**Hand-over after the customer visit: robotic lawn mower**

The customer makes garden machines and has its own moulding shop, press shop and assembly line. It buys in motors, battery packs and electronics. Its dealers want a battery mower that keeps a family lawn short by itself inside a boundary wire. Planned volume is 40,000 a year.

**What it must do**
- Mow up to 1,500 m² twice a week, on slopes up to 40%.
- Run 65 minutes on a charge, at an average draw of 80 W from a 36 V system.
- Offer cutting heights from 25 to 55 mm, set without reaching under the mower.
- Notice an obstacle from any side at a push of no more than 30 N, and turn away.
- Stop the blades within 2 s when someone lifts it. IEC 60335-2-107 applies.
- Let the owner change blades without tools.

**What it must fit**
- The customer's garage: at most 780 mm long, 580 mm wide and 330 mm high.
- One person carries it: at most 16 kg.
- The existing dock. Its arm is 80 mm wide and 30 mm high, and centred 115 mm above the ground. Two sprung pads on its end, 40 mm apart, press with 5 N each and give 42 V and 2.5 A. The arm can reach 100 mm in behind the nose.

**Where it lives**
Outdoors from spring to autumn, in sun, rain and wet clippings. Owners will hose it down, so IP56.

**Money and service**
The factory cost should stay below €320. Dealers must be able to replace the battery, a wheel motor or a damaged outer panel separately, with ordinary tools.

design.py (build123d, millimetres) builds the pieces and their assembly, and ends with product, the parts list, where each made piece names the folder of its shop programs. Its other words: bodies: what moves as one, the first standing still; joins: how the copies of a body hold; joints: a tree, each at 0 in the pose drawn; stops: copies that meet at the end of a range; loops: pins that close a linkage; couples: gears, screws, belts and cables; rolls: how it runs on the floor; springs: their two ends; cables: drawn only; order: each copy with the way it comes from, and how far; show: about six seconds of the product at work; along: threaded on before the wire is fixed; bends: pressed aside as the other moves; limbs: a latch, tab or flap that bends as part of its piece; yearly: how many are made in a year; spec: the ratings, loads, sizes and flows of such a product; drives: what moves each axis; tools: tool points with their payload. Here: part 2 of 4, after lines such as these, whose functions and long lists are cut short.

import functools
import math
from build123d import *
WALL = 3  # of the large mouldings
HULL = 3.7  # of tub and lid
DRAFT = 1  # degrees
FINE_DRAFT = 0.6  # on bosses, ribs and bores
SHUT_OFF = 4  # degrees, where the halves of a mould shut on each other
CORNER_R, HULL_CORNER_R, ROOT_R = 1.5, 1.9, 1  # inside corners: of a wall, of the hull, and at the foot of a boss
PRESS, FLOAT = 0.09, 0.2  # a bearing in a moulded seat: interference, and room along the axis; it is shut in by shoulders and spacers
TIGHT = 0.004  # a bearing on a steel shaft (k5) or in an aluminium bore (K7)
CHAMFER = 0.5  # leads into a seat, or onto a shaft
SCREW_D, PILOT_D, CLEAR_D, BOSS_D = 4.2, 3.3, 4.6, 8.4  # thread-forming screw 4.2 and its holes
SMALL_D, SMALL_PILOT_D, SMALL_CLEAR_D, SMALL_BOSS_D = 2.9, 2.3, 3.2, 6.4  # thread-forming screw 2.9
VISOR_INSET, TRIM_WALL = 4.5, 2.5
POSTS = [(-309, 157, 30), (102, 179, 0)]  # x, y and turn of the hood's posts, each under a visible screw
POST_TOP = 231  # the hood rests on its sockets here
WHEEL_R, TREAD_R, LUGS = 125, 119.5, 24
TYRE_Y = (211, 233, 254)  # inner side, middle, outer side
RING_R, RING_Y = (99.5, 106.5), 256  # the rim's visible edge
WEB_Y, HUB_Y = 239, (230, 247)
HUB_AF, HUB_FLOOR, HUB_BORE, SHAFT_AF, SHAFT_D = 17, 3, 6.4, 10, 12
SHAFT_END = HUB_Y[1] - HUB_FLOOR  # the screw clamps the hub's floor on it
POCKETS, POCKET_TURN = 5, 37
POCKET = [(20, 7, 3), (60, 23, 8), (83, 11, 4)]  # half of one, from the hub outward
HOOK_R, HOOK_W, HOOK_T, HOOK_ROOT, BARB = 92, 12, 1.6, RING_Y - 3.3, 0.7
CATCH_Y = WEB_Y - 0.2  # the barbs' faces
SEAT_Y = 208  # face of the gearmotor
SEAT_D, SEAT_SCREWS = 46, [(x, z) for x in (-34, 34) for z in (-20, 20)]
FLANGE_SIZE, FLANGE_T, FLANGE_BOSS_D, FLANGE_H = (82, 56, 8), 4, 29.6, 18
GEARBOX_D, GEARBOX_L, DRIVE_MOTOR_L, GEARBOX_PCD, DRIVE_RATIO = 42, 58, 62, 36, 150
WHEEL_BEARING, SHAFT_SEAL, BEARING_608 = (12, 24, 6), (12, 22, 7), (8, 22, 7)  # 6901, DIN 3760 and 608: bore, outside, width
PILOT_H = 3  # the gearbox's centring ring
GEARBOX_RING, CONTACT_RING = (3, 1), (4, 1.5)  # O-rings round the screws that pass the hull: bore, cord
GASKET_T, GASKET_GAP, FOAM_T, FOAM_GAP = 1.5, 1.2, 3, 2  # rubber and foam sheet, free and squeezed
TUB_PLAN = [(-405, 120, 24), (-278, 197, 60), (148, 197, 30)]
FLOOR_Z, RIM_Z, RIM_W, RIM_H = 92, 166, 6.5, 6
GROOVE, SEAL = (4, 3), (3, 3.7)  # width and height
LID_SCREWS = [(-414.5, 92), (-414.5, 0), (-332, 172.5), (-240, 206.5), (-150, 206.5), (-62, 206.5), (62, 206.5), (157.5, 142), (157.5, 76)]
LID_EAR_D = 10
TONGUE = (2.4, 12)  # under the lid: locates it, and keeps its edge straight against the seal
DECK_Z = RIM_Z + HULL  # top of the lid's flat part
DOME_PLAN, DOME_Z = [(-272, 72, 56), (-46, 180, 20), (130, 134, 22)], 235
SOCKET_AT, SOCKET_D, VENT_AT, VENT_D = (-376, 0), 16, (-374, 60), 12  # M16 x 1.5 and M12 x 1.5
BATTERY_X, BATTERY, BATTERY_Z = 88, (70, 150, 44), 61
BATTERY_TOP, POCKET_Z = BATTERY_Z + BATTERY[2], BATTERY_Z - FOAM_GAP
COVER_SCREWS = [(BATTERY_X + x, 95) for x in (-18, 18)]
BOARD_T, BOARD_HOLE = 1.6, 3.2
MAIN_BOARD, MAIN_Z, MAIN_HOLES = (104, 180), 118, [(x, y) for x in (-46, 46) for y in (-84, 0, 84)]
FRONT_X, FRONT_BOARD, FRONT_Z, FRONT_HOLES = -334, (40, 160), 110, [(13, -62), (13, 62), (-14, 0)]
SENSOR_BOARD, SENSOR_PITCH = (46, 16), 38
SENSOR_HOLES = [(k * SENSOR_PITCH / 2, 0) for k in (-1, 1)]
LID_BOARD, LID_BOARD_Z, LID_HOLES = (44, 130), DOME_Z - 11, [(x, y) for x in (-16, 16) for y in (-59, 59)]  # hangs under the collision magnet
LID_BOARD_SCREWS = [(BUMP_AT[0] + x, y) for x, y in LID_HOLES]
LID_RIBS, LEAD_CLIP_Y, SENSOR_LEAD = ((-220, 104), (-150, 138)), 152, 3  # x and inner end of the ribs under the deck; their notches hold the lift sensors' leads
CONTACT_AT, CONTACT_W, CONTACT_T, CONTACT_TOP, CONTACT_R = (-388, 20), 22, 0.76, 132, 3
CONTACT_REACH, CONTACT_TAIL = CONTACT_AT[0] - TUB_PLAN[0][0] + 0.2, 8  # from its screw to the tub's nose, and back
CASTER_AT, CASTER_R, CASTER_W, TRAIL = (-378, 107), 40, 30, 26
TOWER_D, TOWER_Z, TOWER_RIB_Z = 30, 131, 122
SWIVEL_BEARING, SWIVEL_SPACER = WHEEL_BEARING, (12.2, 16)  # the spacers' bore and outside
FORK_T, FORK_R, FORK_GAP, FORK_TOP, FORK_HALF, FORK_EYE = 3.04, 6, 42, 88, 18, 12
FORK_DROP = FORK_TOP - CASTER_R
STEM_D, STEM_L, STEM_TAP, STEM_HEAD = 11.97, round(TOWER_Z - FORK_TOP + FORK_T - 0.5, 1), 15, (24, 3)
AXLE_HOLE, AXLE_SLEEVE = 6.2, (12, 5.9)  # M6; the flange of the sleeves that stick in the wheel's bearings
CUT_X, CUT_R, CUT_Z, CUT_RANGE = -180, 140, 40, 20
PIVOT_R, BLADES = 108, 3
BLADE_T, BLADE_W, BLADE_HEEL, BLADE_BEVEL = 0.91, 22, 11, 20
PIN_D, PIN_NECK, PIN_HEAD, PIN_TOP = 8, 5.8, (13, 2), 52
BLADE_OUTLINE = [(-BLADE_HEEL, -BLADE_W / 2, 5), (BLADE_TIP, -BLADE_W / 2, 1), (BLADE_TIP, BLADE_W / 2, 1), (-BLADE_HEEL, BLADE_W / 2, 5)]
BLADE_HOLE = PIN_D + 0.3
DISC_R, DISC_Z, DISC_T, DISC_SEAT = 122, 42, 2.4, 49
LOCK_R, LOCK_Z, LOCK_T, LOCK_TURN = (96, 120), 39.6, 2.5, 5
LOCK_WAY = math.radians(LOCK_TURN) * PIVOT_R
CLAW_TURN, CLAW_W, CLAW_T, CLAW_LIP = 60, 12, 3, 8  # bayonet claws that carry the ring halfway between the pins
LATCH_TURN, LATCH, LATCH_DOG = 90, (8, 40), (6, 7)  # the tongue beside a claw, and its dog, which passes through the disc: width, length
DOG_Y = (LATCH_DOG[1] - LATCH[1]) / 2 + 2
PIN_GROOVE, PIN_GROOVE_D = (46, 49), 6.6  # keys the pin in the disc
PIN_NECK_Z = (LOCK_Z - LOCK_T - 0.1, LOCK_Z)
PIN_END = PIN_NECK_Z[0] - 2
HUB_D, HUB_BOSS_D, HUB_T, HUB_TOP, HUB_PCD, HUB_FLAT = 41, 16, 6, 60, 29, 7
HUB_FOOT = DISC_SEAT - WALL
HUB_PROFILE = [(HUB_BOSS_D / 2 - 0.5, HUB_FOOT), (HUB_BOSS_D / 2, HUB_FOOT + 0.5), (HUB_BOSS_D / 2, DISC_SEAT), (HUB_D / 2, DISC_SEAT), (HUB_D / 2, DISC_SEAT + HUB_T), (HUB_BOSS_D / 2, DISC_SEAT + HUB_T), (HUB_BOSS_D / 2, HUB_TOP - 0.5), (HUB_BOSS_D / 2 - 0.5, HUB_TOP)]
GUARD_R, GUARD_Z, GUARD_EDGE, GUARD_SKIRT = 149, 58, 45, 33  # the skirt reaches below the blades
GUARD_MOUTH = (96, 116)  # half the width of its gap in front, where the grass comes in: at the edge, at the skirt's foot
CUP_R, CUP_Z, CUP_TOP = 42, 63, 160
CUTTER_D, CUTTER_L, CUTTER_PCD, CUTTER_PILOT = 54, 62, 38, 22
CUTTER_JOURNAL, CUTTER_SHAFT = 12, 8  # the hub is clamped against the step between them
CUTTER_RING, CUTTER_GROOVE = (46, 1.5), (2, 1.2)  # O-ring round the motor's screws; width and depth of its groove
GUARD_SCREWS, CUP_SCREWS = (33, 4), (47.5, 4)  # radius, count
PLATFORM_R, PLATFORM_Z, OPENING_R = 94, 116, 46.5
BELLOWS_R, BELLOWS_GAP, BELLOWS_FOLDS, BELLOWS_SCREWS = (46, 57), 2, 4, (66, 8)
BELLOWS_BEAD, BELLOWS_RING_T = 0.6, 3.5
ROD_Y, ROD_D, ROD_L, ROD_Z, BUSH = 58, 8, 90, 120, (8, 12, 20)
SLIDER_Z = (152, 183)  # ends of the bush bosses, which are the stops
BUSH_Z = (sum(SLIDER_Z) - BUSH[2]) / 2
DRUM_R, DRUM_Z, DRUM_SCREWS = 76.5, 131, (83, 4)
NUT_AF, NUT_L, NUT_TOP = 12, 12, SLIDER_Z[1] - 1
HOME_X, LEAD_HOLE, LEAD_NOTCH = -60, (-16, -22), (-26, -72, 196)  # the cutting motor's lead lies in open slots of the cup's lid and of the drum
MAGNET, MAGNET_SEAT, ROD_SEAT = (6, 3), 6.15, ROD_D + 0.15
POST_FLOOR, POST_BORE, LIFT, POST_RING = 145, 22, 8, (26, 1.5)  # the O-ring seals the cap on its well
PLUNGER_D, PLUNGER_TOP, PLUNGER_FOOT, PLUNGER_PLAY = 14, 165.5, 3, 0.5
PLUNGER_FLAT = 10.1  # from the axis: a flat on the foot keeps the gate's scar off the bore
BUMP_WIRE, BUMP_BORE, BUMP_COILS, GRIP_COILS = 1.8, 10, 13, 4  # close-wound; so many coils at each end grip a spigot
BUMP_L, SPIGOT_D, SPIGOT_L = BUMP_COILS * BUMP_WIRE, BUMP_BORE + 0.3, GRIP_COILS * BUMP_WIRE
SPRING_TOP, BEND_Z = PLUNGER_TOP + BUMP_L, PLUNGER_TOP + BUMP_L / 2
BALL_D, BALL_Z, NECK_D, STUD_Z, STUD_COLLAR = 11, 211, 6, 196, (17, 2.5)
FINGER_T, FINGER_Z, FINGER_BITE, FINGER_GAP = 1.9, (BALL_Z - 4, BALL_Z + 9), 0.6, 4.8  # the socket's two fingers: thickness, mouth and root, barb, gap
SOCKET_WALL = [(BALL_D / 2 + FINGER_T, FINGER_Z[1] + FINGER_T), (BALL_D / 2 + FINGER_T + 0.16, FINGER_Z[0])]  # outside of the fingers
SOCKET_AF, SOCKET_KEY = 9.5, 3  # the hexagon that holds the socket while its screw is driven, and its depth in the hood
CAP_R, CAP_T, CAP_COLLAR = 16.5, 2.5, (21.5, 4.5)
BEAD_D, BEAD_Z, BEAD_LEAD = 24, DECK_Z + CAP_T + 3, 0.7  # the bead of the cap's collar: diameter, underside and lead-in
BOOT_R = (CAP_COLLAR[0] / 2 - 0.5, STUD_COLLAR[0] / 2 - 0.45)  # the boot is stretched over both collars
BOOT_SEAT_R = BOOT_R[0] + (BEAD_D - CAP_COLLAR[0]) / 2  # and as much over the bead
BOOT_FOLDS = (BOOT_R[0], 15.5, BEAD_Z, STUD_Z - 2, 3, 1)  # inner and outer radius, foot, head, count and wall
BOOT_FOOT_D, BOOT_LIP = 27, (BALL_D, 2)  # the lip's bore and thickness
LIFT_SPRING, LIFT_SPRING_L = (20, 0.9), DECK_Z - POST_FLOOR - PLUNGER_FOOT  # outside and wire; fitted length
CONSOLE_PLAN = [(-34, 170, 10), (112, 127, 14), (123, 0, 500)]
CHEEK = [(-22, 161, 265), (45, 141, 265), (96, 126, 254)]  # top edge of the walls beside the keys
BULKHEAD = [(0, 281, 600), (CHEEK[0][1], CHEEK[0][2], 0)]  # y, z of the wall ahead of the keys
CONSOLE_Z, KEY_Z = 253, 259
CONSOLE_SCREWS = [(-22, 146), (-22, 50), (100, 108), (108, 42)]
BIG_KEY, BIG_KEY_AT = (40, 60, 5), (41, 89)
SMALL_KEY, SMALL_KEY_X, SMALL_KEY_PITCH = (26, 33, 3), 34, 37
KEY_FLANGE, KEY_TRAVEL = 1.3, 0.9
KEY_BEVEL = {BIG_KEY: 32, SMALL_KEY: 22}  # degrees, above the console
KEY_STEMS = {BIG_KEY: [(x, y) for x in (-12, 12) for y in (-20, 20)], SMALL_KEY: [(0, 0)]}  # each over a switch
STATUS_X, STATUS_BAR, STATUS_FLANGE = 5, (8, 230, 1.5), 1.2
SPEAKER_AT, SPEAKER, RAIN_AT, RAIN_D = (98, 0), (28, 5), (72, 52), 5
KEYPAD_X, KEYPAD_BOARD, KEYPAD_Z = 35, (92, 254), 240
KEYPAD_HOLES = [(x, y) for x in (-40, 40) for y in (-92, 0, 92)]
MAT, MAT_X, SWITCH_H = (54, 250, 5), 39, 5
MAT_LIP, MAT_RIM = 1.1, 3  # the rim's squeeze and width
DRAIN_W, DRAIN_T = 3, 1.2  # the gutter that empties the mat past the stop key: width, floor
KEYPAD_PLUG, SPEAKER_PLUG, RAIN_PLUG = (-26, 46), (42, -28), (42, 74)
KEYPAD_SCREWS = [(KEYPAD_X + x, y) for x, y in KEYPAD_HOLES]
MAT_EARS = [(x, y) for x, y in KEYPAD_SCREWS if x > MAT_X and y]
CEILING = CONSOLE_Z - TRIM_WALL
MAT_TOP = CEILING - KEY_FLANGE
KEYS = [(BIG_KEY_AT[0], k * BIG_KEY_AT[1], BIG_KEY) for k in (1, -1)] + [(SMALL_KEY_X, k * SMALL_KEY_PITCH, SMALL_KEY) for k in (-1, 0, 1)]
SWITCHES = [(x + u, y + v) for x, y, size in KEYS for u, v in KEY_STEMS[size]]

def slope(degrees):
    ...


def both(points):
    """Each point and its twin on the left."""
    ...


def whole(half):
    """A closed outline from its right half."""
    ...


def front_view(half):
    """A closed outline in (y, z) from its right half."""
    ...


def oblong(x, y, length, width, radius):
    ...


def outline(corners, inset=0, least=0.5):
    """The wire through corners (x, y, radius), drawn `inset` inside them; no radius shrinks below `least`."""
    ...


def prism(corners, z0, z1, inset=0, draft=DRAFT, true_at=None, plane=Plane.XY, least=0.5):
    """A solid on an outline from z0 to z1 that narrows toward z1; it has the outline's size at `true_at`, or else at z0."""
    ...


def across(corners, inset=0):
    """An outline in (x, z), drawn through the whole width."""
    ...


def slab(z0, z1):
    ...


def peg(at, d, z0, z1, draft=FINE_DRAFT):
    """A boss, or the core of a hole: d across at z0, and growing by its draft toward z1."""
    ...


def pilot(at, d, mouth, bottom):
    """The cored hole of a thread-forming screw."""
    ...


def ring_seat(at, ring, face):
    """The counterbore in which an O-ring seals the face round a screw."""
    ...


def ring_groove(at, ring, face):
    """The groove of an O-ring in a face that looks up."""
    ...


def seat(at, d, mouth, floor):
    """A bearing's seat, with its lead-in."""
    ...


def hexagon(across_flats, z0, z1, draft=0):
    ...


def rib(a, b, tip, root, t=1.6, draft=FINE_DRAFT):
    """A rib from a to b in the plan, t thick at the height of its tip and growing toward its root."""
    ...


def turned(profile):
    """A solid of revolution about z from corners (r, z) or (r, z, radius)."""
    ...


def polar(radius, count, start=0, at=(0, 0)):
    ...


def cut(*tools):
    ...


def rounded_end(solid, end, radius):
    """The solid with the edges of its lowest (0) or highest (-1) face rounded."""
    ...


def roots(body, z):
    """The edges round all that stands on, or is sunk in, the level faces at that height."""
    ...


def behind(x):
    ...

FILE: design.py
def make_lid_seal():
    plan, (width, height), middle = whole(TUB_PLAN), SEAL, 0.5 - GROOVE[0] / 2
    with BuildPart() as seal:
        extrude(Face(outline(plan, middle - width / 2), [outline(plan, middle + width / 2)]), height, dir=(0, 0, 1))
        chamfer(seal.edges().group_by(Axis.Z)[-1], 0.8)
    return seal.part


def post_places():
    return [Location((x, side * y, 0), side * turn) for x, y, turn in POSTS for side in (-1, 1)]


def post_screws():
    return [tuple((place * Pos(k * SENSOR_PITCH / 2, 0)).position)[:2] for place in post_places() for k in (-1, 1)]


def make_lid():
    wells, board_z = both([p[:2] for p in POSTS]), POST_FLOOR - 2
    with BuildPart() as lid:
        add(prism(whole(TUB_PLAN), RIM_Z, DECK_Z, -RIM_W))
        add([peg(p, LID_EAR_D, DECK_Z, RIM_Z) for p in both(LID_SCREWS)])
        for depth, mode in ((0, Mode.ADD), (HULL, Mode.SUBTRACT)):
            dome = prism(whole(DOME_PLAN), RIM_Z, DOME_Z - depth, depth)
            add(dome.fillet(4.5 - depth, dome.edges().group_by(Axis.Z)[-1]), mode=mode)
        fillet(roots(lid, DECK_Z), HULL_CORNER_R)
        width, tip = TONGUE[0], RIM_Z - TONGUE[1]
        add(prism(whole(TUB_PLAN), RIM_Z + 1, tip, HULL + 0.5) - prism(whole(TUB_PLAN), tip, RIM_Z + 1, HULL + 0.5 + width))
        add([peg(p, 4, KEYPAD_Z - 0.2, DOME_Z - 1) for p in SWITCHES])  # back the board under each switch
        add([rib((x, -y), (x, y), RIM_Z - 7, RIM_Z + 1, 2) for x, y in ((-356, 100), (-305, 120))])
        add([rib((x, k * y), (x, k * 191.5), RIM_Z - 7, RIM_Z + 1, 2) for x, y in LID_RIBS for k in (1, -1)])
        cut(*[rib((x - 3, y), (x + 3, y), RIM_Z - 2, RIM_Z - 8, SENSOR_LEAD) for x, _ in LID_RIBS for y in (LEAD_CLIP_Y, -LEAD_CLIP_Y)])
        add([peg(p, POST_BORE + 4.6, board_z, RIM_Z + 1) for p in wells])
        add([peg(p, SMALL_BOSS_D, board_z, RIM_Z + 1) for p in post_screws()])
        add([peg(p, SMALL_BOSS_D, LID_BOARD_Z, DOME_Z - 1) for p in LID_BOARD_SCREWS])
        cut(*[peg(p, POST_BORE, POST_FLOOR, DECK_Z) for p in wells], *[pilot(p, SMALL_PILOT_D, LID_BOARD_Z, DOME_Z - 2) for p in LID_BOARD_SCREWS])
        cut(*[ring_groove(p, POST_RING, DECK_Z) for p in wells])
        cut(*[pilot(p, SMALL_PILOT_D, z, z + depth) for p in post_screws() for z, depth in ((board_z, 12), (DECK_Z, -12))])
        cut(*[peg(p, CLEAR_D, RIM_Z, DECK_Z, draft=0) for p in both(LID_SCREWS)], *[peg(p, d + 0.2, RIM_Z, DECK_Z, draft=0) for p, d in ((SOCKET_AT, SOCKET_D), (VENT_AT, VENT_D))])
        cut(*[peg(p, CLEAR_D, DOME_Z - HULL, DOME_Z, draft=0) for p in both(CONSOLE_SCREWS)])
        cut(prism(oblong(KEYPAD_X + KEYPAD_PLUG[0], KEYPAD_PLUG[1], 22, 36, 5), DOME_Z, DOME_Z - HULL))
    return lid.part


def make_battery():
    length, width, height = BATTERY
    with BuildPart() as battery:
        Box(length, width, height, align=(Align.CENTER, Align.CENTER, Align.MIN))
        fillet(battery.edges().filter_by(Axis.Z), 5)
        with Locations((-length / 2 - 3, 0, height - 4.5)):
            Box(6, 18, 7)  # socket: plus, minus, thermistor
    return battery.part


def make_battery_cover():
    """Holds the battery down, and carries the main board."""
    length, width = MAIN_BOARD
    rim, top = oblong(0, 0, length + 4, width + 28, 8), TRIM_WALL
    with BuildPart() as cover:
        add(prism(rim, 0, top + 5))
        cut(prism(rim, top + 5, top, 2.2))
        add([peg(p, SMALL_BOSS_D, MAIN_Z - BATTERY_TOP, top - 1) for p in MAIN_HOLES])
        add([rib((x, -width / 2 - 13), (x, width / 2 + 13), top + 5, top - 1) for x in (-27, -9, 9, 27)])
        cut(*[pilot(p, SMALL_PILOT_D, MAIN_Z - BATTERY_TOP, top) for p in MAIN_HOLES])
        cut(*[peg((x - BATTERY_X, y), CLEAR_D, 0, top, draft=0) for x, y in both(COVER_SCREWS)])
    return cover.part


def board(size, holes):
    with BuildPart() as bare:
        with BuildSketch():
            RectangleRounded(*size, 2)
            with Locations(*holes):
                Circle(BOARD_HOLE / 2, mode=Mode.SUBTRACT)
        extrude(amount=BOARD_T)
    return bare.part


def make_main_board():
    return board(MAIN_BOARD, MAIN_HOLES)


def make_front_board():
    return board(FRONT_BOARD, FRONT_HOLES)


def make_lid_board():
    return board(LID_BOARD, LID_HOLES)


def make_keypad_board():
    return board(KEYPAD_BOARD, KEYPAD_HOLES)


def make_sensor_board():
    return board(SENSOR_BOARD, SENSOR_HOLES)


def make_charging_contact():
    """An angle round the tub's front edge; its screw is the terminal."""
    t, top = CONTACT_T, CONTACT_TOP - FLOOR_Z
    with BuildPart() as contact:
        with BuildSketch(Plane.XZ):
            add(Face(outline([(CONTACT_TAIL, 0, 0), (CONTACT_TAIL, -t, 0), (-CONTACT_REACH - t, -t, CONTACT_R + t), (-CONTACT_REACH - t, top, 0), (-CONTACT_REACH, top, 0), (-CONTACT_REACH, 0, CONTACT_R)])))
        extrude(amount=CONTACT_W / 2, both=True)
        Cylinder(4.3 / 2, 4, mode=Mode.SUBTRACT)
    return contact.part


# ---------------------------------------------------------------- console


def gutter(rise=0):
    """The trough under the console's top, from the mat's left end to the side wall."""
    foot, start = MAT_TOP - 0.2 - DRAIN_T + rise, MAT[1] / 2 - MAT_RIM - rise
    half, flare = DRAIN_W / 2 + 1.5, (CONSOLE_Z - 1 - foot) * slope(30)
    section = [(MAT_X - half, foot, 0), (MAT_X + half, foot, 0), (MAT_X + half + flare, CONSOLE_Z - 1, 0), (MAT_X - half - flare, CONSOLE_Z - 1, 0)]
    return prism(section, start, CONSOLE_PLAN[0][1], draft=0, plane=Plane.XZ)


def gutter_groove():
    return rib((MAT_X, MAT_RIM + 0.2 - MAT[1] / 2), (MAT_X, -CONSOLE_PLAN[0][1]), MAT_TOP - 0.2, BULKHEAD[0][1], DRAIN_W, DRAFT)


def make_console():
    plan, foot, board_top = whole(CONSOLE_PLAN), DOME_Z + FOAM_GAP, KEYPAD_Z + BOARD_T
    with BuildPart() as console:
        add(prism(plan, foot, CONSOLE_Z))
        fillet(console.edges().group_by(Axis.Z)[-1], 3.5)
        cut(rounded_end(prism(plan, foot, CEILING, TRIM_WALL), -1, TRIM_WALL / 2))
        cheek = across([(x, z, 0) for x, _, z in CHEEK] + [(CHEEK[-1][0], CEILING, 0), (CHEEK[0][0] - 1, CEILING, 0)])
        add([rib((x0, k * y0), (x1, k * y1), CHEEK[0][2], CEILING + 1, 1.8) & cheek for (x0, y0, _), (x1, y1, _) in [CHEEK[::2]] for k in (1, -1)])
        front, half = CHEEK[0][:2]
        arc = prism(front_view(BULKHEAD + [(half, CEILING, 0)]), front - 5, front + 5, draft=0, plane=Plane.YZ)
        add(rib((front, -half - 1), (front, half + 1), BULKHEAD[0][1], CEILING + 1, 1.6) & arc)
        add(prism(oblong(MAT_X, 0, *MAT), CEILING - 3, CEILING + 0.5, -1.3, draft=0) - prism(oblong(MAT_X, 0, *MAT), CEILING - 3, CEILING + 0.5, -0.1, draft=0))  # frames the mat
        add(gutter() & prism(plan, foot, CONSOLE_Z, 2))
        cut(gutter_groove())
        add([peg(p, BOSS_D, DOME_Z, CEILING + 0.5) for p in both(CONSOLE_SCREWS)])
        add([peg(p, SMALL_BOSS_D, board_top, CEILING + 0.5) for p in KEYPAD_SCREWS])
        cut(*[pilot(p, PILOT_D, DOME_Z, CEILING) for p in both(CONSOLE_SCREWS)], *[pilot(p, SMALL_PILOT_D, board_top, CEILING) for p in KEYPAD_SCREWS])
        cut(*[prism(oblong(x, y, *size), CEILING, CONSOLE_Z, -0.25, draft=0) for x, y, size in KEYS])
        cut(prism(oblong(STATUS_X, 0, *STATUS_BAR), CEILING, CONSOLE_Z, -0.1, draft=0), peg(RAIN_AT, RAIN_D, CEILING, CONSOLE_Z, draft=0))
        cut(*[prism(oblong(SPEAKER_AT[0] + 4 * k, 0, 1.6, 20 - 3 * k * k, 0.7), CEILING, CONSOLE_Z, draft=0) for k in range(-2, 3)])
        for x in (76, 82):  # grooves behind the keys
            cut(prism(oblong(x, 0, 1.5, 86, 0.7), CONSOLE_Z - 0.5, CONSOLE_Z, draft=0))
    return console.part


def make_console_gasket():
    plan = whole(CONSOLE_PLAN)
    with BuildPart() as gasket:
        extrude(Face(outline(plan, -0.5), [outline(plan, 4)]), FOAM_T, dir=(0, 0, 1))
    return gasket.part


def key(size):
    """A hollow, bevelled cap on a flange; its stems bear on the mat over the switches."""
    corners, shoulder, height = oblong(0, 0, *size), CONSOLE_Z + KEY_TRAVEL - MAT_TOP, KEY_Z - MAT_TOP
    with BuildPart() as cap:
        add([prism(corners, KEY_FLANGE, shoulder, true_at=shoulder), prism(corners, shoulder, height, draft=KEY_BEVEL[size])])
        fillet(cap.edges().group_by(Axis.Z)[-1], 0.8)
        add(prism(corners, 0, KEY_FLANGE, -1.4, draft=0))
        cut(prism(corners, 0, shoulder, 2, true_at=shoulder, least=CORNER_R), rounded_end(prism(corners, shoulder, height - 2, 2, KEY_BEVEL[size], least=CORNER_R), -1, ROOT_R))
        add([rib((x - u, y - v), (x + u, y + v), 0, height - 1.5, 1.2) for x, y in KEY_STEMS[size] for u, v in ((3, 0), (0, 3))])
    return cap.part


def make_big_key():
    return key(BIG_KEY)


def make_small_key():
    return key(SMALL_KEY)


def make_key_mat():
    """Seals the keypad and returns the keys; its rim is squeezed between console and board."""
    rim, board_top, web = oblong(MAT_X, 0, *MAT), KEYPAD_Z + BOARD_T, 1.2
    with BuildPart() as mat:
        add(prism(rim, board_top, CEILING + MAT_LIP, draft=0))
        cut(prism(rim, CEILING + MAT_LIP, MAT_TOP, MAT_RIM), prism(rim, board_top, MAT_TOP - web, MAT_RIM))
        chamfer(mat.edges().group_by(Axis.Z)[-1], 0.8)
        cut(gutter(0.7 * MAT_LIP))
        for x, y in MAT_EARS:  # go over two bosses, so that the studs stand on their switches
            add(prism(oblong(x - 2.5, y, 16, 11, 2), board_top, board_top + web, draft=0))
            cut(peg((x, y), SMALL_BOSS_D + 0.1, board_top, board_top + web, draft=0))
        add([peg((x, y), 5, board_top + SWITCH_H + 0.2, MAT_TOP - web) for x, y in SWITCHES])
    return mat.part


def make_status_bar():
    bar = oblong(0, 0, *STATUS_BAR)
    with BuildPart() as pipe:
        add(prism(bar, 0, TRIM_WALL, draft=0))
        add(prism(bar, -1.5, 0, -STATUS_FLANGE, draft=0))
    return pipe.part


def make_speaker():
    d, depth = SPEAKER
    with BuildPart() as speaker:
        add(turned([(d / 2, 0), (d / 2, -1.2), (d / 2 - 3, -3), (6.5, -3), (6.5, -depth), (0, -depth), (0, -1.4), (d / 2 - 2, -1.1), (d / 2 - 2, 0)]))
    return speaker.part


def make_rain_sensor():
    with BuildPart() as sensor:
        add(turned([(0, TRIM_WALL + 0.5), (1, TRIM_WALL + 0.5), (1, TRIM_WALL), (RAIN_D / 2 - 0.03, TRIM_WALL), (RAIN_D / 2 - 0.03, 0), (3.8, 0), (3.8, -3), (0, -3)]))
    return sensor.part


# ---------------------------------------------------------------- hood posts


def make_plunger():
    foot = POST_FLOOR + PLUNGER_FOOT
    with BuildPart() as plunger:
        add(peg((0, 0), POST_BORE - PLUNGER_PLAY, POST_FLOOR, foot, draft=0))
        cut(*[prism(oblong(PLUNGER_FLAT + 2, POST_FLOOR, 4, 4 * PLUNGER_FOOT, 0), side * POST_BORE / 2, 0, true_at=0, plane=Plane.YZ) for side in (-1, 1)])
        add(peg((0, 0), PLUNGER_D, PLUNGER_TOP, foot, draft=0))
        add(peg((0, 0), SPIGOT_D, PLUNGER_TOP, PLUNGER_TOP + SPIGOT_L, draft=0))
        chamfer(plunger.edges().group_by(Axis.Z)[-1], 0.6)
        cut(peg((0, 0), MAGNET_SEAT, POST_FLOOR + MAGNET[1], POST_FLOOR), peg((0, 0), 4.8, PLUNGER_TOP + SPIGOT_L - 2.5, POST_FLOOR))
    return plunger.part


def make_post_cap():
    collar_d, collar_h = CAP_COLLAR
    top, stop = DECK_Z + CAP_T, POST_FLOOR + PLUNGER_FOOT + LIFT
    root_r, bead_r, brim = collar_d / 2 - 1, BEAD_D / 2, top + collar_h
    with BuildPart() as cap:
        with BuildSketch(Plane.XY.offset(DECK_Z)):
            Circle(CAP_R)
            SlotCenterToCenter(SENSOR_PITCH, 9)
            with Locations(*SENSOR_HOLES):
                Circle(SMALL_CLEAR_D / 2, mode=Mode.SUBTRACT)
        extrude(amount=CAP_T)
        add(peg((0, 0), collar_d, top + collar_h, top) - peg((0, 0), collar_d - 4, top, top + collar_h))
        add(turned([(root_r, BEAD_Z), (bead_r, BEAD_Z), (bead_r, brim - BEAD_LEAD), (bead_r - BEAD_LEAD, brim), (root_r, brim)]))
        add(peg((0, 0), PLUNGER_D + 3.4, stop, DECK_Z))  # guides the plunger and stops it
        cut(peg((0, 0), PLUNGER_D + PLUNGER_PLAY, top, stop))
    return cap.part


def make_ball_stud():
    (collar_d, collar_h), foot, body_r = STUD_COLLAR, SPRING_TOP - SPIGOT_L, BUMP_BORE / 2 + 1.2
    spigot = [(0, foot), (SPIGOT_D / 2 - 0.6, foot), (SPIGOT_D / 2, foot + 0.6), (SPIGOT_D / 2, SPRING_TOP), (body_r, SPRING_TOP), (body_r, STUD_Z)]
    neck = [(collar_d / 2, STUD_Z), (collar_d / 2, STUD_Z + collar_h), (NECK_D / 2 + 1.4, STUD_Z + collar_h), (NECK_D / 2, BALL_Z - 8), (NECK_D / 2, BALL_Z), (0, BALL_Z)]
    with BuildPart() as stud:
        add(turned(spigot + neck))
        with Locations((0, 0, BALL_Z)):
            Sphere(BALL_D / 2)
        cut(peg((0, 0), 5, STUD_Z, foot), peg((0, 0), 2, BALL_Z - 2, STUD_Z), peg((0, 0), 3.6, BALL_Z - 2, BALL_Z + BALL_D))
    return stud.part


def make_ball_socket():
    """A cup that rests on the ball, between two fingers that spring over it. The hood's sleeve then keeps them from opening."""
    (mouth_z, root_z), r, throat = FINGER_Z, BALL_D / 2 + 0.03, BALL_D / 2 - FINGER_BITE
    neck_z, corner_r = POST_TOP - SOCKET_KEY - 3, SOCKET_AF / math.sqrt(3)
    barb_z, cup_z, cup_x = BALL_Z - math.sqrt(r**2 - throat**2), BALL_Z + 4, r - 1.3
    mouth = [(r + 0.3, mouth_z), (throat, mouth_z + 1.3), (throat, BALL_Z), (0, BALL_Z)]
    half = [(FINGER_GAP / 2, mouth_z - 1), (FINGER_GAP / 2, barb_z), (r + 0.05, barb_z), (r + 0.05, root_z), (cup_x, root_z), (cup_x, cup_z)]
    window = [(x, z, 0) for x, z in half] + [(-x, z, 0) for x, z in reversed(half)]
    with BuildPart() as socket:
        add(turned([(0, neck_z), (corner_r + 0.2, neck_z), *SOCKET_WALL, *mouth]))
        add(hexagon(SOCKET_AF, neck_z, POST_TOP, FINE_DRAFT) & peg((0, 0), SOCKET_AF - 1, POST_TOP, neck_z, 45))
        for side in (-1, 1):
            cut(prism(window, side * BALL_D, 0, draft=FINE_DRAFT, true_at=0, plane=Plane.XZ))
            cut(prism(oblong(0, root_z + 0.8, 2 * cup_x - 3.4, 6.4, 0.6), side * BALL_D, side * (PILOT_D / 2 + 1.6), true_at=0, plane=Plane.XZ))  # cored out
        with Locations((0, 0, BALL_Z)):
            Sphere(r, mode=Mode.SUBTRACT)
        cut(pilot((0, 0), PILOT_D, POST_TOP, POST_TOP - 12))
    return socket.part


def folded(inner, outer, z0, z1, folds, t):
    """The outer and the inner line of a bellows' wall, both upward."""
    middle = [((inner, outer)[k % 2], z0 + (z1 - z0) * k / (2 * folds)) for k in range(2 * folds + 1)]
    thick = t * math.hypot(1, (outer - inner) * 2 * folds / (z1 - z0))
    bend = lambda k, outside: (0 < k < 2 * folds) * (0.5 + t * (k % 2 == outside))
    return [(r + thick, z, bend(k, True)) for k, (r, z) in enumerate(middle)], [(r, z, bend(k, False)) for k, (r, z) in enumerate(middle)]

def make_post_boot():
    """Its foot sits under the cap's bead and its lip lies on the stud's collar, so that it stays on as the hood lifts."""
    low, high, knee = DECK_Z + CAP_T, STUD_Z + STUD_COLLAR[1], BEAD_Z + 0.8
    (foot_r, head_r), (lip_d, lip_t) = BOOT_R, BOOT_LIP
    outside, inside = folded(*BOOT_FOLDS)
    foot = [(BOOT_SEAT_R, knee), (BOOT_SEAT_R, BEAD_Z), (foot_r, BEAD_Z), (foot_r, low), (BOOT_FOOT_D / 2, low), (BOOT_FOOT_D / 2, knee)]
    head = [(head_r + 1.6, STUD_Z), (head_r + 1.6, high + lip_t), (lip_d / 2, high + lip_t), (lip_d / 2, high), (head_r, high), (head_r, STUD_Z)]
    with BuildPart() as boot:
        add(turned([*foot, *outside[1:], *head, *inside[:0:-1]]))
    return boot.part


def sleeve(bore, outside, length):
    with BuildPart() as tube:
        with BuildSketch():
            Circle(outside / 2)
            Circle(bore / 2, mode=Mode.SUBTRACT)
        extrude(amount=length)
    return tube.part


def make_lift_spring():
    outside, wire = LIFT_SPRING
    return sleeve(outside - 2 * wire, outside, LIFT_SPRING_L)


def make_bump_spring():
    """Wound tight, with 20 N between its coils: it stands stiff until 4 N push on its ball. A pull tightens it on its spigots."""
    return sleeve(BUMP_BORE, BUMP_BORE + 2 * BUMP_WIRE, BUMP_L)


# ---------------------------------------------------------------- drive wheels, each about z with the outer face up


def make_motor_flange(stock=0):
    """Carries the gearmotor, the wheel bearing and the shaft seal; `stock` is left in the seats of the casting."""
    bearing_end = PILOT_H + WHEEL_BEARING[2]
    seal_end, seat_r = bearing_end + SHAFT_SEAL[2], (WHEEL_BEARING[1] - TIGHT) / 2
    with BuildPart() as flange:
        add(prism(oblong(0, 0, *FLANGE_SIZE), 0, FLANGE_T, draft=2))
        add(peg((0, 0), FLANGE_BOSS_D - 0.8, FLANGE_H, FLANGE_T, 1.5))
        add(peg((0, 0), SEAT_D - 0.2, -5, 0, 2) - peg((0, 0), GEARBOX_D + 0.2, 0, -5, 2))
        for a, b in (((14, 0), (38, 0)), ((-14, 0), (-38, 0))):
            add(rib(a, b, FLANGE_T + 6, FLANGE_T - 1, 2.4, 2))
        fillet(roots(flange, 0) + roots(flange, FLANGE_T), 0.5)
        if stock:
            cut(peg((0, 0), SHAFT_SEAL[1] - 3 * stock, seal_end, 0, 2), peg((0, 0), WHEEL_BEARING[1] - 3 * stock, bearing_end - stock, 0, 3))
        else:
            cut(turned([(0, 0), (seat_r + 0.5, 0), (seat_r, 0.5), (seat_r, bearing_end), (SHAFT_SEAL[1] / 2, bearing_end), (SHAFT_SEAL[1] / 2, seal_end + 0.3), (0, seal_end + 0.3)]))
        cut(peg((0, 0), SHAFT_D + 5, seal_end - 1, FLANGE_H, 3))
        cut(*[peg(p, CLEAR_D - 0.2, 0, FLANGE_T, 3) for p in SEAT_SCREWS])
        for p in polar(GEARBOX_PCD / 2, 4, 45):
            cut(peg(p, 3.2, 0, FLANGE_T, 3), ring_seat(p, GEARBOX_RING, 0))
    return flange.part


def make_motor_gasket():
    return sleeve(SEAT_D + 0.6, SEAT_D + 9, GASKET_T)


def make_wheel_gearbox():
    r = GEARBOX_D / 2
    with BuildPart() as gearbox:
        add(turned([(9.5, PILOT_H), (WHEEL_BEARING[1] / 2 - 0.03, PILOT_H), (WHEEL_BEARING[1] / 2 - 0.03, 0), (r - 0.5, 0), (r, -0.5), (r, -GEARBOX_L), (4, -GEARBOX_L), (4, 4 - GEARBOX_L), (r - 4, 4 - GEARBOX_L), (r - 4, -12), (SHAFT_D / 2 + 0.05, -12), (SHAFT_D / 2 + 0.05, 0), (9.5, 0)]))
        with PolarLocations(GEARBOX_PCD / 2, 4, 45):
            Cylinder(1.5, 2 * 8, mode=Mode.SUBTRACT)
    return gearbox.part


def make_wheel_output():
    """Shaft and planet carriers of the bought gearmotor, whose maker gives the shaft its hexagon."""
    shoulder, end = HUB_Y[0] - SEAT_Y - 0.5, SHAFT_END - SEAT_Y
    r = SHAFT_D / 2 - 0.012  # f7
    carriers = [corner for z in (-12.1, -26.1, -40.1) for corner in ((r, z), (16.5, z), (16.5, z - 11), (r, z - 11))]
    with BuildPart() as output:
        add(turned([(0, shoulder), (r - 0.2, shoulder), (r, shoulder - 0.6), *carriers[:-1], (3.6, -51.1), (3.6, -42), (0, -42)]))
        add(hexagon(SHAFT_AF, shoulder, end) & peg((0, 0), SHAFT_AF - 0.4, end, shoulder, 45))
        cut(peg((0, 0), 6, end - 16, end, draft=0))
    return output.part


def make_wheel_motor():
    r, front, back = GEARBOX_D / 2, -GEARBOX_L, -GEARBOX_L - DRIVE_MOTOR_L
    with BuildPart() as motor:
        add(turned([(3.05, front), (r, front), (r, back + 10), (r - 1, back + 10), (r - 1, back, 2), (0, back), (0, back + 6), (3.05, back + 6), (3.05, back + 13), (11, back + 13), (11, front - 7), (3.05, front - 7)]))
        with Locations((0, 0, back - 2.5)):
            Box(20, 9, 5)  # socket for phases and Hall sensors
    return motor.part


def make_wheel_rotor():
    front, back = -GEARBOX_L, -GEARBOX_L - DRIVE_MOTOR_L
    with BuildPart() as rotor:
        add(turned([(0, -43), (3, -43), (3, front - 7.1), (10.5, front - 7.1), (10.5, back + 13.1), (3, back + 13.1), (3, back + 7), (0, back + 7)]))
    return rotor.part


def hub_blank():
    inner, outer = HUB_Y
    return peg((0, 0), 26, inner, inner + 3, draft=0) + hexagon(HUB_AF, inner + 3, outer)


def hub_socket():
    """The hexagon for the shaft, with its lead-in."""
    inner, size = HUB_Y[0], SHAFT_AF + 0.1
    return hexagon(size, inner, SHAFT_END) + hexagon(size + 2 * CHAMFER, inner, inner + CHAMFER, 45)


def make_wheel_hub():
    with BuildPart() as hub:
        add(hub_blank())
        cut(hub_socket(), peg((0, 0), HUB_BORE, SHAFT_END, HUB_Y[1], draft=0))
    return hub.part


def barrel_r(y):
    return RING_R[0] + 3.4 - (RING_Y - y) * slope(FINE_DRAFT)


def barrel_root():
    """The gusset between the rim's barrel and its ring, under the tyre."""
    step = RING_Y - WALL
    return [(barrel_r(step - CORNER_R), step - CORNER_R), (barrel_r(step) + CORNER_R, step)]


def make_wheel_rim():
    """Moulded round its hub."""
    (ring_in, ring_out), back = RING_R, TYRE_Y[0] + 1
    hub_back, hub_front = HUB_Y[0] + 3, HUB_Y[1]
    profile = [(0, hub_back), (12.5, hub_back), (12.6, WEB_Y, ROOT_R), (ring_in - 0.4, WEB_Y, CORNER_R), (ring_in, back), (barrel_r(back), back), *barrel_root()]
    profile += [(ring_out, RING_Y - WALL), (ring_out - 0.1, RING_Y, 1), (ring_in, RING_Y, 1), (ring_in - 0.2, WEB_Y + WALL, CORNER_R), (12.6, WEB_Y + WALL, CORNER_R), (12.5, hub_front), (0, hub_front)]
    with BuildPart() as rim:
        add(turned(profile))
        add([rib(a, b, WEB_Y - 9, WEB_Y + 1, 2) for a, b in zip(polar(15, 10, 9), polar(ring_in + 1, 10, 9))])
        cut(hub_blank())
        with PolarLocations(HOOK_R - 1.9, 4), Locations((0, 0, WEB_Y + WALL / 2)):
            Box(4, HOOK_W + 0.6, WALL, mode=Mode.SUBTRACT)  # windows for the cover's hooks
    return rim.part


def make_tyre():
    back, middle, front = TYRE_Y
    step, cell_in, cell_out = RING_Y - WALL, RING_R[1], TREAD_R - 5
    cell = [(cell_in, -10.5, 2), (cell_out, -11.5, 2), (cell_out, 11.5, 2), (cell_in, 10.5, 2)]
    lug = [(TREAD_R - 2.5, -6.5, 0), (WHEEL_R, -3.5, 0), (WHEEL_R, 3.5, 0), (TREAD_R - 2.5, 6.5, 0)]
    with BuildPart() as tyre:
        add(turned([(barrel_r(back + 1), back + 1), (TREAD_R - 1, back + 1, 2), (TREAD_R, middle), (TREAD_R - 1, front - 3, 4), (RING_R[1], front), (RING_R[1], step), *barrel_root()[::-1]]))
        with PolarLocations(0, LUGS):  # two staggered rows of lugs, with hollow cells behind them
            add([prism(lug, middle, front - 4, draft=2), Rot(Z=180 / LUGS) * prism(lug, middle, back + 2, draft=2)])
            cut(prism(cell, back, front - 7))
    return tyre.part


def cover_face(depth):
    """All that lies under the wheel cover's domed face, or `depth` below it."""
    r, edge, rise = RING_R[0] + 2, RING_Y - 1 - depth, 3
    with BuildPart() as dome:
        with BuildSketch(Plane.XZ):
            with BuildLine():
                RadiusArc((0, edge + rise), (r, edge), (r * r + rise * rise) / (2 * rise))
                Polyline((r, edge), (r, 200), (0, 200), (0, edge + rise))
            make_face()
        revolve(axis=Axis.Z)
    return dome.part


def make_wheel_cover():
    floor, t = WEB_Y + WALL, 2.2
    pocket = POCKET + [(x, -y, r) for x, y, r in POCKET[::-1]]
    dish = lambda z, grow: rounded_end(prism(pocket, RING_Y + 4, z, -grow, 20, true_at=RING_Y, least=CORNER_R + grow), 0, t / 2 + grow)
    pockets = lambda z, grow: [Rot(Z=POCKET_TURN + k * 360 / POCKETS) * dish(z, grow) for k in range(POCKETS)]
    hook = [(HOOK_R - HOOK_T, RING_Y - 2, 0), (HOOK_R - HOOK_T + 0.2, CATCH_Y - 4, 0), (HOOK_R - 0.4, CATCH_Y - 4, 0), (HOOK_R + 0.1 + BARB, CATCH_Y - 0.6, 0), (HOOK_R + 0.1 + BARB, CATCH_Y, 0), (HOOK_R, CATCH_Y, 0), (HOOK_R, RING_Y - 2, 0)]
    with BuildPart() as cover:
        add(cover_face(0) & peg((0, 0), 2 * RING_R[0] - 0.8, 230, 270, draft=0))
        cut(cover_face(t) - pockets(floor, t + 0.1))
        back = cover.faces().filter_by(lambda face: face.inner_wires())[0]
        fillet([edge for wire in back.inner_wires() for edge in wire.edges()], t / 2)
        cut(*pockets(floor + t, 0))
        cut(peg((0, 0), 26, RING_Y + 1.4, RING_Y + 4, draft=0))
        add([Rot(Z=90 * k) * prism(oblong(HOOK_R + 2, 0, 8, HOOK_W + 3, 0), HOOK_ROOT, RING_Y - 2, draft=0) for k in range(4)])
        add([Rot(Z=90 * k) * prism(hook, -HOOK_W / 2, HOOK_W / 2, draft=0, plane=Plane.XZ) for k in range(4)])
    return cover.part


# ---------------------------------------------------------------- casters, about the swivel's axis


def fork_leg():
    """A leg seen from the side: corners (x, depth below the fork's top, radius)."""
    straight = FORK_T + FORK_R + 5
    return [(-FORK_HALF, 0, 0), (FORK_HALF, 0, 0), (FORK_HALF, straight, 6), (TRAIL + FORK_EYE, FORK_DROP - 8, 14), (TRAIL + FORK_EYE, FORK_DROP + FORK_EYE, 11), (TRAIL - FORK_EYE + 2, FORK_DROP + FORK_EYE, 11), (-FORK_HALF, straight + 4, 8)]


def make_caster_fork():
    inner, outer, low = FORK_GAP / 2, FORK_GAP / 2 + FORK_T, CASTER_R - FORK_EYE - 1
    section = [(inner, low, 0), (outer, low, 0), (outer, FORK_TOP, FORK_R + FORK_T), (-outer, FORK_TOP, FORK_R + FORK_T), (-outer, low, 0), (-inner, low, 0), (-inner, FORK_TOP - FORK_T, FORK_R), (inner, FORK_TOP - FORK_T, FORK_R)]
    with BuildPart() as fork:
        add(prism(section, -50, 50, draft=0, plane=Plane.YZ))
        add(across([(x, FORK_TOP - drop, r) for x, drop, r in fork_leg()]), mode=Mode.INTERSECT)
        with Locations((TRAIL, 0, CASTER_R)):
            Cylinder(AXLE_HOLE / 2, 2 * FORK_GAP, rotation=(90, 0, 0), mode=Mode.SUBTRACT)
        cut(peg((0, 0), SWIVEL_SPACER[0], FORK_TOP - FORK_T, FORK_TOP, draft=0))
    return fork.part


def make_caster_stem():
    """Drawn with its head's bearing face at z = 0."""
    (head_d, head_h), r = STEM_HEAD, STEM_D / 2
    with BuildPart() as stem:
        add(turned([(0, -head_h), (head_d / 2, -head_h), (head_d / 2, 0), (r, 0), (r, STEM_L - 1), (r - 1, STEM_L), (0, STEM_L)]))
        cut(peg((0, 0), 6, STEM_L - STEM_TAP, STEM_L, draft=0), peg((0, 0), 5, STEM_L - STEM_TAP - 3, STEM_L, draft=0))
    return stem.part


def make_caster_wheel():
    half, (_, bearing_d, bearing_w) = CASTER_W / 2, BEARING_608
    bore = bearing_d / 2
    side = [(CASTER_R, 0), (CASTER_R - 0.03, 2), (CASTER_R - 0.6, half - 5, 8), (CASTER_R - 2.6, half), (CASTER_R - 3.8, half), (CASTER_R - 4, 1.5), (bore + 2.8, 1.5), (bore + 2.6, half), (bore - 1.1, half), (bore - 1.4, 0)]
    with BuildPart() as wheel:
        add(turned(side + [(c[0], -c[1], *c[2:]) for c in side[-2:0:-1]]))
        add([rib(a, b, way * (half - 3), 0, 1.8) for a, b in zip(polar(bore + 2, 6), polar(CASTER_R - 3.5, 6)) for way in (1, -1)])
        cut(*[seat((0, 0), bearing_d - PRESS, way * half, way * (half - bearing_w - FLOAT / 2)) for way in (1, -1)])
    return wheel.part


def make_axle_sleeve():
    """Two stick in the wheel's bearings and meet in its middle, so that nothing lies loose when the axle goes in."""
    (flange_d, flange_t), half, r = AXLE_SLEEVE, CASTER_W / 2, (BEARING_608[0] + TIGHT) / 2
    bore, face = AXLE_HOLE / 2, half + flange_t
    with BuildPart() as part:
        add(turned([(bore, 0), (r - 0.3, 0), (r, 0.3), (r, half), (flange_d / 2, half), (flange_d / 2, face - 1), (flange_d / 2 - 1, face), (bore + CHAMFER, face), (bore, face - CHAMFER)]))
    return part.part


def make_dust_cap():
    """Stretched by a twentieth over the caster's tower, which it seals."""
    r = 0.95 * TOWER_D / 2
    with BuildPart() as cap:
        add(turned([(r + 0.03, -6), (r + 2.3, -6), (r + 2, 10, 2.5), (0, 10), (0, 8), (r - 1.1, 8), (r - 1, 0), (r - 0.04, 0)]))
    return cap.part


# ---------------------------------------------------------------- cutting unit, about its own axis


def flatted(d, across_flat, z0, z1):
    """A shaft with one flat toward +x."""
    return peg((0, 0), d, z0, z1, draft=0) - behind(across_flat - d / 2)


def make_motor_cup():
    floor, guard, lid = CUP_Z + WALL, polar(*GUARD_SCREWS), polar(*CUP_SCREWS, 45)
    with BuildPart() as cup:
        add(peg((0, 0), 2 * CUP_R, CUP_Z, CUP_TOP))
        add([peg(p, BOSS_D, CUP_TOP - 14, CUP_TOP) for p in lid])
        add([rib(a, b, CUP_TOP - 13, CUP_TOP, 2.4) for a, b in zip(polar(CUP_R - 1, 4, 45), polar(CUP_SCREWS[0] - 2, 4, 45))])
        cut(rounded_end(peg((0, 0), 2 * (CUP_R - 2.6), floor, CUP_TOP), 0, CORNER_R))
        add([peg(p, BOSS_D, floor + 11, floor - 1) for p in guard])
        cut(*[pilot(p, PILOT_D, CUP_Z, floor + 9) for p in guard], *[pilot(p, PILOT_D, CUP_TOP, CUP_TOP - 11.5) for p in lid])
        middle, (width, depth) = sum(CUTTER_RING), CUTTER_GROOVE
        cut(peg((0, 0), middle + width, floor - depth, floor, draft=0) - peg((0, 0), middle - width, floor - depth, floor, draft=0))
        cut(peg((0, 0), CUTTER_PILOT + 0.1, CUP_Z, floor, draft=0), *[peg(p, 4.4, CUP_Z, floor, draft=0) for p in polar(CUTTER_PCD / 2, 4, 45)])
    return cup.part


def nut_blank():
    middle = NUT_TOP - NUT_L / 2
    with BuildPart() as blank:
        add(hexagon(NUT_AF, NUT_TOP - NUT_L, NUT_TOP))
        cut(slab(middle - 1.5, middle + 1.5) - peg((0, 0), NUT_AF - 1.6, 0, NUT_TOP, draft=0))
    return blank.part


def make_cup_lid():
    """Closes the cup. It is moulded round the nut and the bushes, and carries the home magnet."""
    (low, high), top, rods = SLIDER_Z, CUP_TOP + WALL, both([(0, ROD_Y)])
    _, outside, length = BUSH
    with BuildPart() as lid:
        with BuildSketch(Plane.XY.offset(CUP_TOP)):
            Circle(CUP_R + 2)
            SlotCenterToCenter(2 * ROD_Y, 22, rotation=90)
            for turn in (45, -45):
                SlotCenterToCenter(2 * CUP_SCREWS[0], 11, rotation=turn)
            SlotCenterPoint((HOME_X / 2, 0), (HOME_X, 0), 13)
            SlotCenterPoint((LEAD_HOLE[0], -CUP_R), LEAD_HOLE, 7, mode=Mode.SUBTRACT)
        extrude(amount=WALL)
        add([peg(p, outside + 5, z, CUP_TOP + 1) for p in rods for z in (low, high)])
        add([peg((0, 0), NUT_AF + 6.4, NUT_TOP, top - 1), peg((HOME_X, 0), MAGNET[0] + 4, high - 1, top - 1)])
        add([rib((0, k * 7), (0, k * (ROD_Y - 8)), top + 12, top - 1, 2.2) for k in (1, -1)] + [rib((-7, 0), (HOME_X + 4.5, 0), top + 8, top - 1, 2.2), rib((7, 0), (36, 0), top + 8, top - 1, 2.2)])
        fillet(roots(lid, CUP_TOP) + roots(lid, top), ROOT_R)
        for p in rods:
            cut(peg(p, outside, BUSH_Z, BUSH_Z + length, draft=0), peg(p, outside - 1.6, BUSH_Z, low), peg(p, outside - 1.6, BUSH_Z + length, high))
        cut(nut_blank(), peg((0, 0), NUT_AF - 0.6, NUT_TOP - NUT_L, CUP_TOP), *[peg(p, CLEAR_D, CUP_TOP, top, draft=0) for p in polar(*CUP_SCREWS, 45)])
        cut(peg((HOME_X, 0), MAGNET_SEAT, high - 1 - MAGNET[1], high), peg((HOME_X, 0), 4.6, high - 6.5, CUP_TOP))
    return lid.part


def make_cutter_motor():
    r, bore = CUTTER_D / 2, CUTTER_JOURNAL / 2 + 0.05
    with BuildPart() as motor:
        add(turned([(bore, -3), (CUTTER_PILOT / 2, -3), (CUTTER_PILOT / 2, 0), (r - 0.5, 0), (r, 0.5), (r, CUTTER_L - 9), (r - 1, CUTTER_L - 9), (r - 1, CUTTER_L, 2), (0, CUTTER_L), (0, CUTTER_L - 4), (4.05, CUTTER_L - 4), (4.05, CUTTER_L - 12), (14.5, CUTTER_L - 12), (14.5, 10), (bore, 10)]))
        with PolarLocations(CUTTER_PCD / 2, 4, 45):
            Cylinder(2, 2 * 9, mode=Mode.SUBTRACT)
        with Locations((LEAD_HOLE[0], -12, CUTTER_L + 2.5)):
            Box(9, 9, 5)  # lead outlet
    return motor.part


def make_cutter_rotor():
    face = CUP_Z + WALL
    end, shoulder = HUB_FOOT + 0.5 - face, HUB_TOP - face
    with BuildPart() as rotor:
        add(turned([(0, shoulder), (CUTTER_JOURNAL / 2, shoulder), (CUTTER_JOURNAL / 2, 10.1), (14, 10.1), (14, CUTTER_L - 12.1), (4, CUTTER_L - 12.1), (4, CUTTER_L - 5), (0, CUTTER_L - 5)]))
        add(flatted(CUTTER_SHAFT - 0.03, HUB_FLAT - 0.05, end, shoulder) & peg((0, 0), CUTTER_SHAFT - 2 * CHAMFER, end, shoulder, 45))
        cut(peg((0, 0), 4, end, end + 12, draft=0))
    return rotor.part


def make_disc_hub():
    with BuildPart() as hub:
        add(turned([(0, HUB_FOOT), *HUB_PROFILE, (0, HUB_TOP)]))
        cut(flatted(CUTTER_SHAFT, HUB_FLAT, HUB_FOOT, HUB_TOP))
        cut(*[peg(p, 4, HUB_FOOT, HUB_TOP, draft=0) for p in polar(HUB_PCD / 2, BLADES, 60)])
    return hub.part


def on_ring(turn):
    """A place on the circle of the pins: x points outward, y the way that the ring locks."""
    return Rot(Z=turn) * Pos(PIVOT_R, 0)


def make_cutting_disc():
    top, pad, pivots = DISC_Z + DISC_T, CUT_Z + BLADE_T + 0.4, polar(PIVOT_R, BLADES)
    way = CLAW_T + LOCK_WAY
    with BuildPart() as disc:
        add(turned([(HUB_BOSS_D / 2 + 0.05, HUB_FOOT), (28, HUB_FOOT), (76, DISC_Z), (DISC_R, DISC_Z), (DISC_R - 0.2, PIN_TOP - 1), (DISC_R - 2, PIN_TOP - 1), (DISC_R - 2.2, top, DISC_T / 2), (76, top), (28, DISC_SEAT), (HUB_BOSS_D / 2 + 0.05, DISC_SEAT)]))
        add([peg(p, PIN_D + 6, PIN_TOP, pad) for p in pivots])
        fillet([edge for edge in roots(disc, top) if edge.radius < PIN_D], ROOT_R)
        add([rib(a, b, PIN_TOP - 1.5, top - 1, 1.6) & turned([(40, DISC_SEAT - 2), (76, top - 1), (DISC_R, top - 1), (DISC_R, PIN_TOP), (40, PIN_TOP)]) for a, b in zip(polar(44, 12, 15), polar(DISC_R - 1.5, 12, 15))])
        cut(*[Pos(*p) * make_blade_pin() for p in pivots])
        cut(*[peg(p, 4.4, HUB_FOOT, DISC_SEAT, draft=0) for p in polar(HUB_PCD / 2, BLADES, 60)])
        for turn in range(0, 360, 360 // BLADES):  # the ring goes on in any of three positions
            cut(on_ring(CLAW_TURN + turn) * prism(oblong(0, -way / 2, CLAW_W + 2.4, way + 1, 1), DISC_Z, top, draft=0))
            cut(on_ring(LATCH_TURN + turn) * prism(oblong(0, DOG_Y, *LATCH_DOG, 1), DISC_Z, top, -0.3, draft=0))
    return disc.part


def make_blade_pin():
    (head_d, head_h), r, (low, high) = PIN_HEAD, PIN_D / 2, PIN_NECK_Z
    with BuildPart() as pin:
        add(turned([(0, PIN_END), (r - 0.5, PIN_END), (r, PIN_END + 0.5), (r, low), (PIN_NECK / 2, low), (PIN_NECK / 2, high), (r, high), (r, PIN_TOP), (head_d / 2, PIN_TOP), (head_d / 2, PIN_TOP + head_h), (0, PIN_TOP + head_h)]))
        cut(slab(*PIN_GROOVE) - peg((0, 0), PIN_GROOVE_D, 0, PIN_TOP, draft=0))
    return pin.part


def make_blade():
    """Both long edges cut, since the disc reverses."""
    run = BLADE_T / slope(BLADE_BEVEL)
    with BuildPart() as blade:
        add(prism(BLADE_OUTLINE, 0, BLADE_T, draft=0))
        add(prism([(-BLADE_W / 2, 0, 0), (BLADE_W / 2, 0, 0), (BLADE_W / 2 - run, BLADE_T, 0), (run - BLADE_W / 2, BLADE_T, 0)], -50, 50, draft=0, plane=Plane.YZ), mode=Mode.INTERSECT)
        Cylinder(BLADE_HOLE / 2, 4, mode=Mode.SUBTRACT)
    return blade.part


def under_claws():
    """The windows under the claws' lips."""
    window = oblong(0, CLAW_LIP / 2 + 0.5, CLAW_W + 1.4, CLAW_LIP + 1, 0)
    return [on_ring(CLAW_TURN + turn) * prism(window, LOCK_Z - LOCK_T, DISC_Z + DISC_T + 0.2, draft=SHUT_OFF, true_at=LOCK_Z) for turn in range(0, 360, 360 // BLADES)]


def make_locking_ring():
    """Its keyholes pass over the pins; a twist holds it by their necks and by three claws, and a tongue latches in the disc. Its lower face is smooth."""
    (inner, outer), low, top = LOCK_R, LOCK_Z - LOCK_T, DISC_Z + DISC_T
    claw = oblong(0, (CLAW_LIP - CLAW_T) / 2, CLAW_W, CLAW_LIP + CLAW_T, 1)
    with BuildPart() as ring:
        with BuildSketch(Plane.XY.offset(low)):
            Circle(outer)
            Circle(inner, mode=Mode.SUBTRACT)
            for k in range(BLADES):
                SlotArc(Edge.make_circle(PIVOT_R, start_angle=k * 120, end_angle=k * 120 + LOCK_TURN), PIN_NECK + 0.3, mode=Mode.SUBTRACT)
            with PolarLocations(PIVOT_R, BLADES, LOCK_TURN):
                Circle(PIN_D / 2 + 0.4, mode=Mode.SUBTRACT)
            with PolarLocations(inner - 8, BLADES, CLAW_TURN / 2):  # for the fingertips
                Circle(12, mode=Mode.SUBTRACT)
            with Locations(on_ring(LATCH_TURN) * Pos(0, -5)):  # a fingertip reaches the tongue's end
                Rectangle(LATCH[0] + 3, LATCH[1] + 10, mode=Mode.SUBTRACT)
            with Locations(on_ring(LATCH_TURN)):
                Rectangle(*LATCH)
            with Locations([on_ring(LATCH_TURN + 180 + turn) for turn in (-15, 15)]):  # balance the tongue's window
                Circle(5, mode=Mode.SUBTRACT)
        extrude(amount=LOCK_T)
        add(on_ring(LATCH_TURN) * prism(oblong(0, DOG_Y, *LATCH_DOG, 1), LOCK_Z, top))
        add([on_ring(CLAW_TURN + turn) * prism(claw, LOCK_Z, top + 0.2 + LOCK_T) for turn in range(0, 360, 360 // BLADES)])
        cut(*under_claws())
        add([peg(p, 4, DISC_Z, LOCK_Z, 3) for p in polar(PIVOT_R, BLADES, CLAW_TURN + 8)])  # bear on the disc beside the claws
    return ring.part


def guard_mouth():
    (edge, foot), reach = GUARD_MOUTH, GUARD_R + 30
    return prism(front_view([(foot, GUARD_SKIRT, 0), (edge, GUARD_EDGE, 0)]), -reach, 0, draft=0, plane=Plane.YZ)


def make_blade_guard():
    top = GUARD_Z + WALL
    with BuildPart() as guard:
        add(turned([(25, GUARD_Z), (GUARD_R - 11, GUARD_Z, 8), (GUARD_R - 3.2, GUARD_EDGE + 1), (GUARD_R - 2.9, GUARD_SKIRT), (GUARD_R, GUARD_SKIRT), (GUARD_R - 0.25, GUARD_EDGE + 2), (GUARD_R - 9.6, top, 11), (25, top)]))
        cut(guard_mouth())
        add([peg(p, 9, CUP_Z, top) for p in polar(*GUARD_SCREWS)])
        add([rib(a, b, top + 5, top - 1, 2) for a, b in zip(polar(BELLOWS_R[1] + 18, 12, 15), polar(GUARD_R - 19, 12, 15))])
        cut(*[peg(p, CLEAR_D, GUARD_Z, CUP_Z, draft=0) for p in polar(*GUARD_SCREWS)])
    return guard.part


def make_bellows():
    """Each flange seals by a narrow bead, which is drawn free."""
    (inner, outer), t = BELLOWS_R, BELLOWS_GAP - 0.1
    low, high, lip, bore = CUP_Z - BELLOWS_GAP, PLATFORM_Z - BELLOWS_GAP, BELLOWS_SCREWS[0] - 4, GUARD_SCREWS[0] + 5
    outside, inside = folded(inner, outer - 3, CUP_Z + 1, high - 1, BELLOWS_FOLDS, 1.2)
    bead = lambda r, z: [(r + 1, z + t), (r + 0.5, z + BELLOWS_GAP + BELLOWS_BEAD), (r - 0.5, z + BELLOWS_GAP + BELLOWS_BEAD), (r - 1, z + t)]
    upper = [(outside[0][0], high), (lip, high), (lip, high + t), *bead(lip - 2.5, high), (inner, high + t)]
    lower = [(inner, low + t), *bead(bore + 2, low), (bore, low + t), (bore, low), (outside[0][0], low)]
    with BuildPart() as bellows:
        add(turned([*outside, *upper, *inside[::-1], *lower]))
    return bellows.part


def make_bellows_ring():
    r, top = BELLOWS_SCREWS[0], PLATFORM_Z - BELLOWS_GAP
    with BuildPart() as ring:
        add(turned([(BELLOWS_R[1], top - BELLOWS_RING_T), (r + 6, top - BELLOWS_RING_T), (r + 5.9, top), (BELLOWS_R[1] + 0.1, top)]))
        add([peg(p, 7, PLATFORM_Z, top) for p in polar(*BELLOWS_SCREWS, 22.5)])
        cut(*[peg(p, SMALL_CLEAR_D, top - BELLOWS_RING_T, PLATFORM_Z, draft=0) for p in polar(*BELLOWS_SCREWS, 22.5)])
    return ring.part


def drum_slot():
    """Open below, so that the drum is lowered over the cutting motor's lead."""
    x, y, top = LEAD_NOTCH
    return prism(oblong(x, y, 10, 22, 2), DRUM_Z, top, draft=SHUT_OFF, true_at=top)
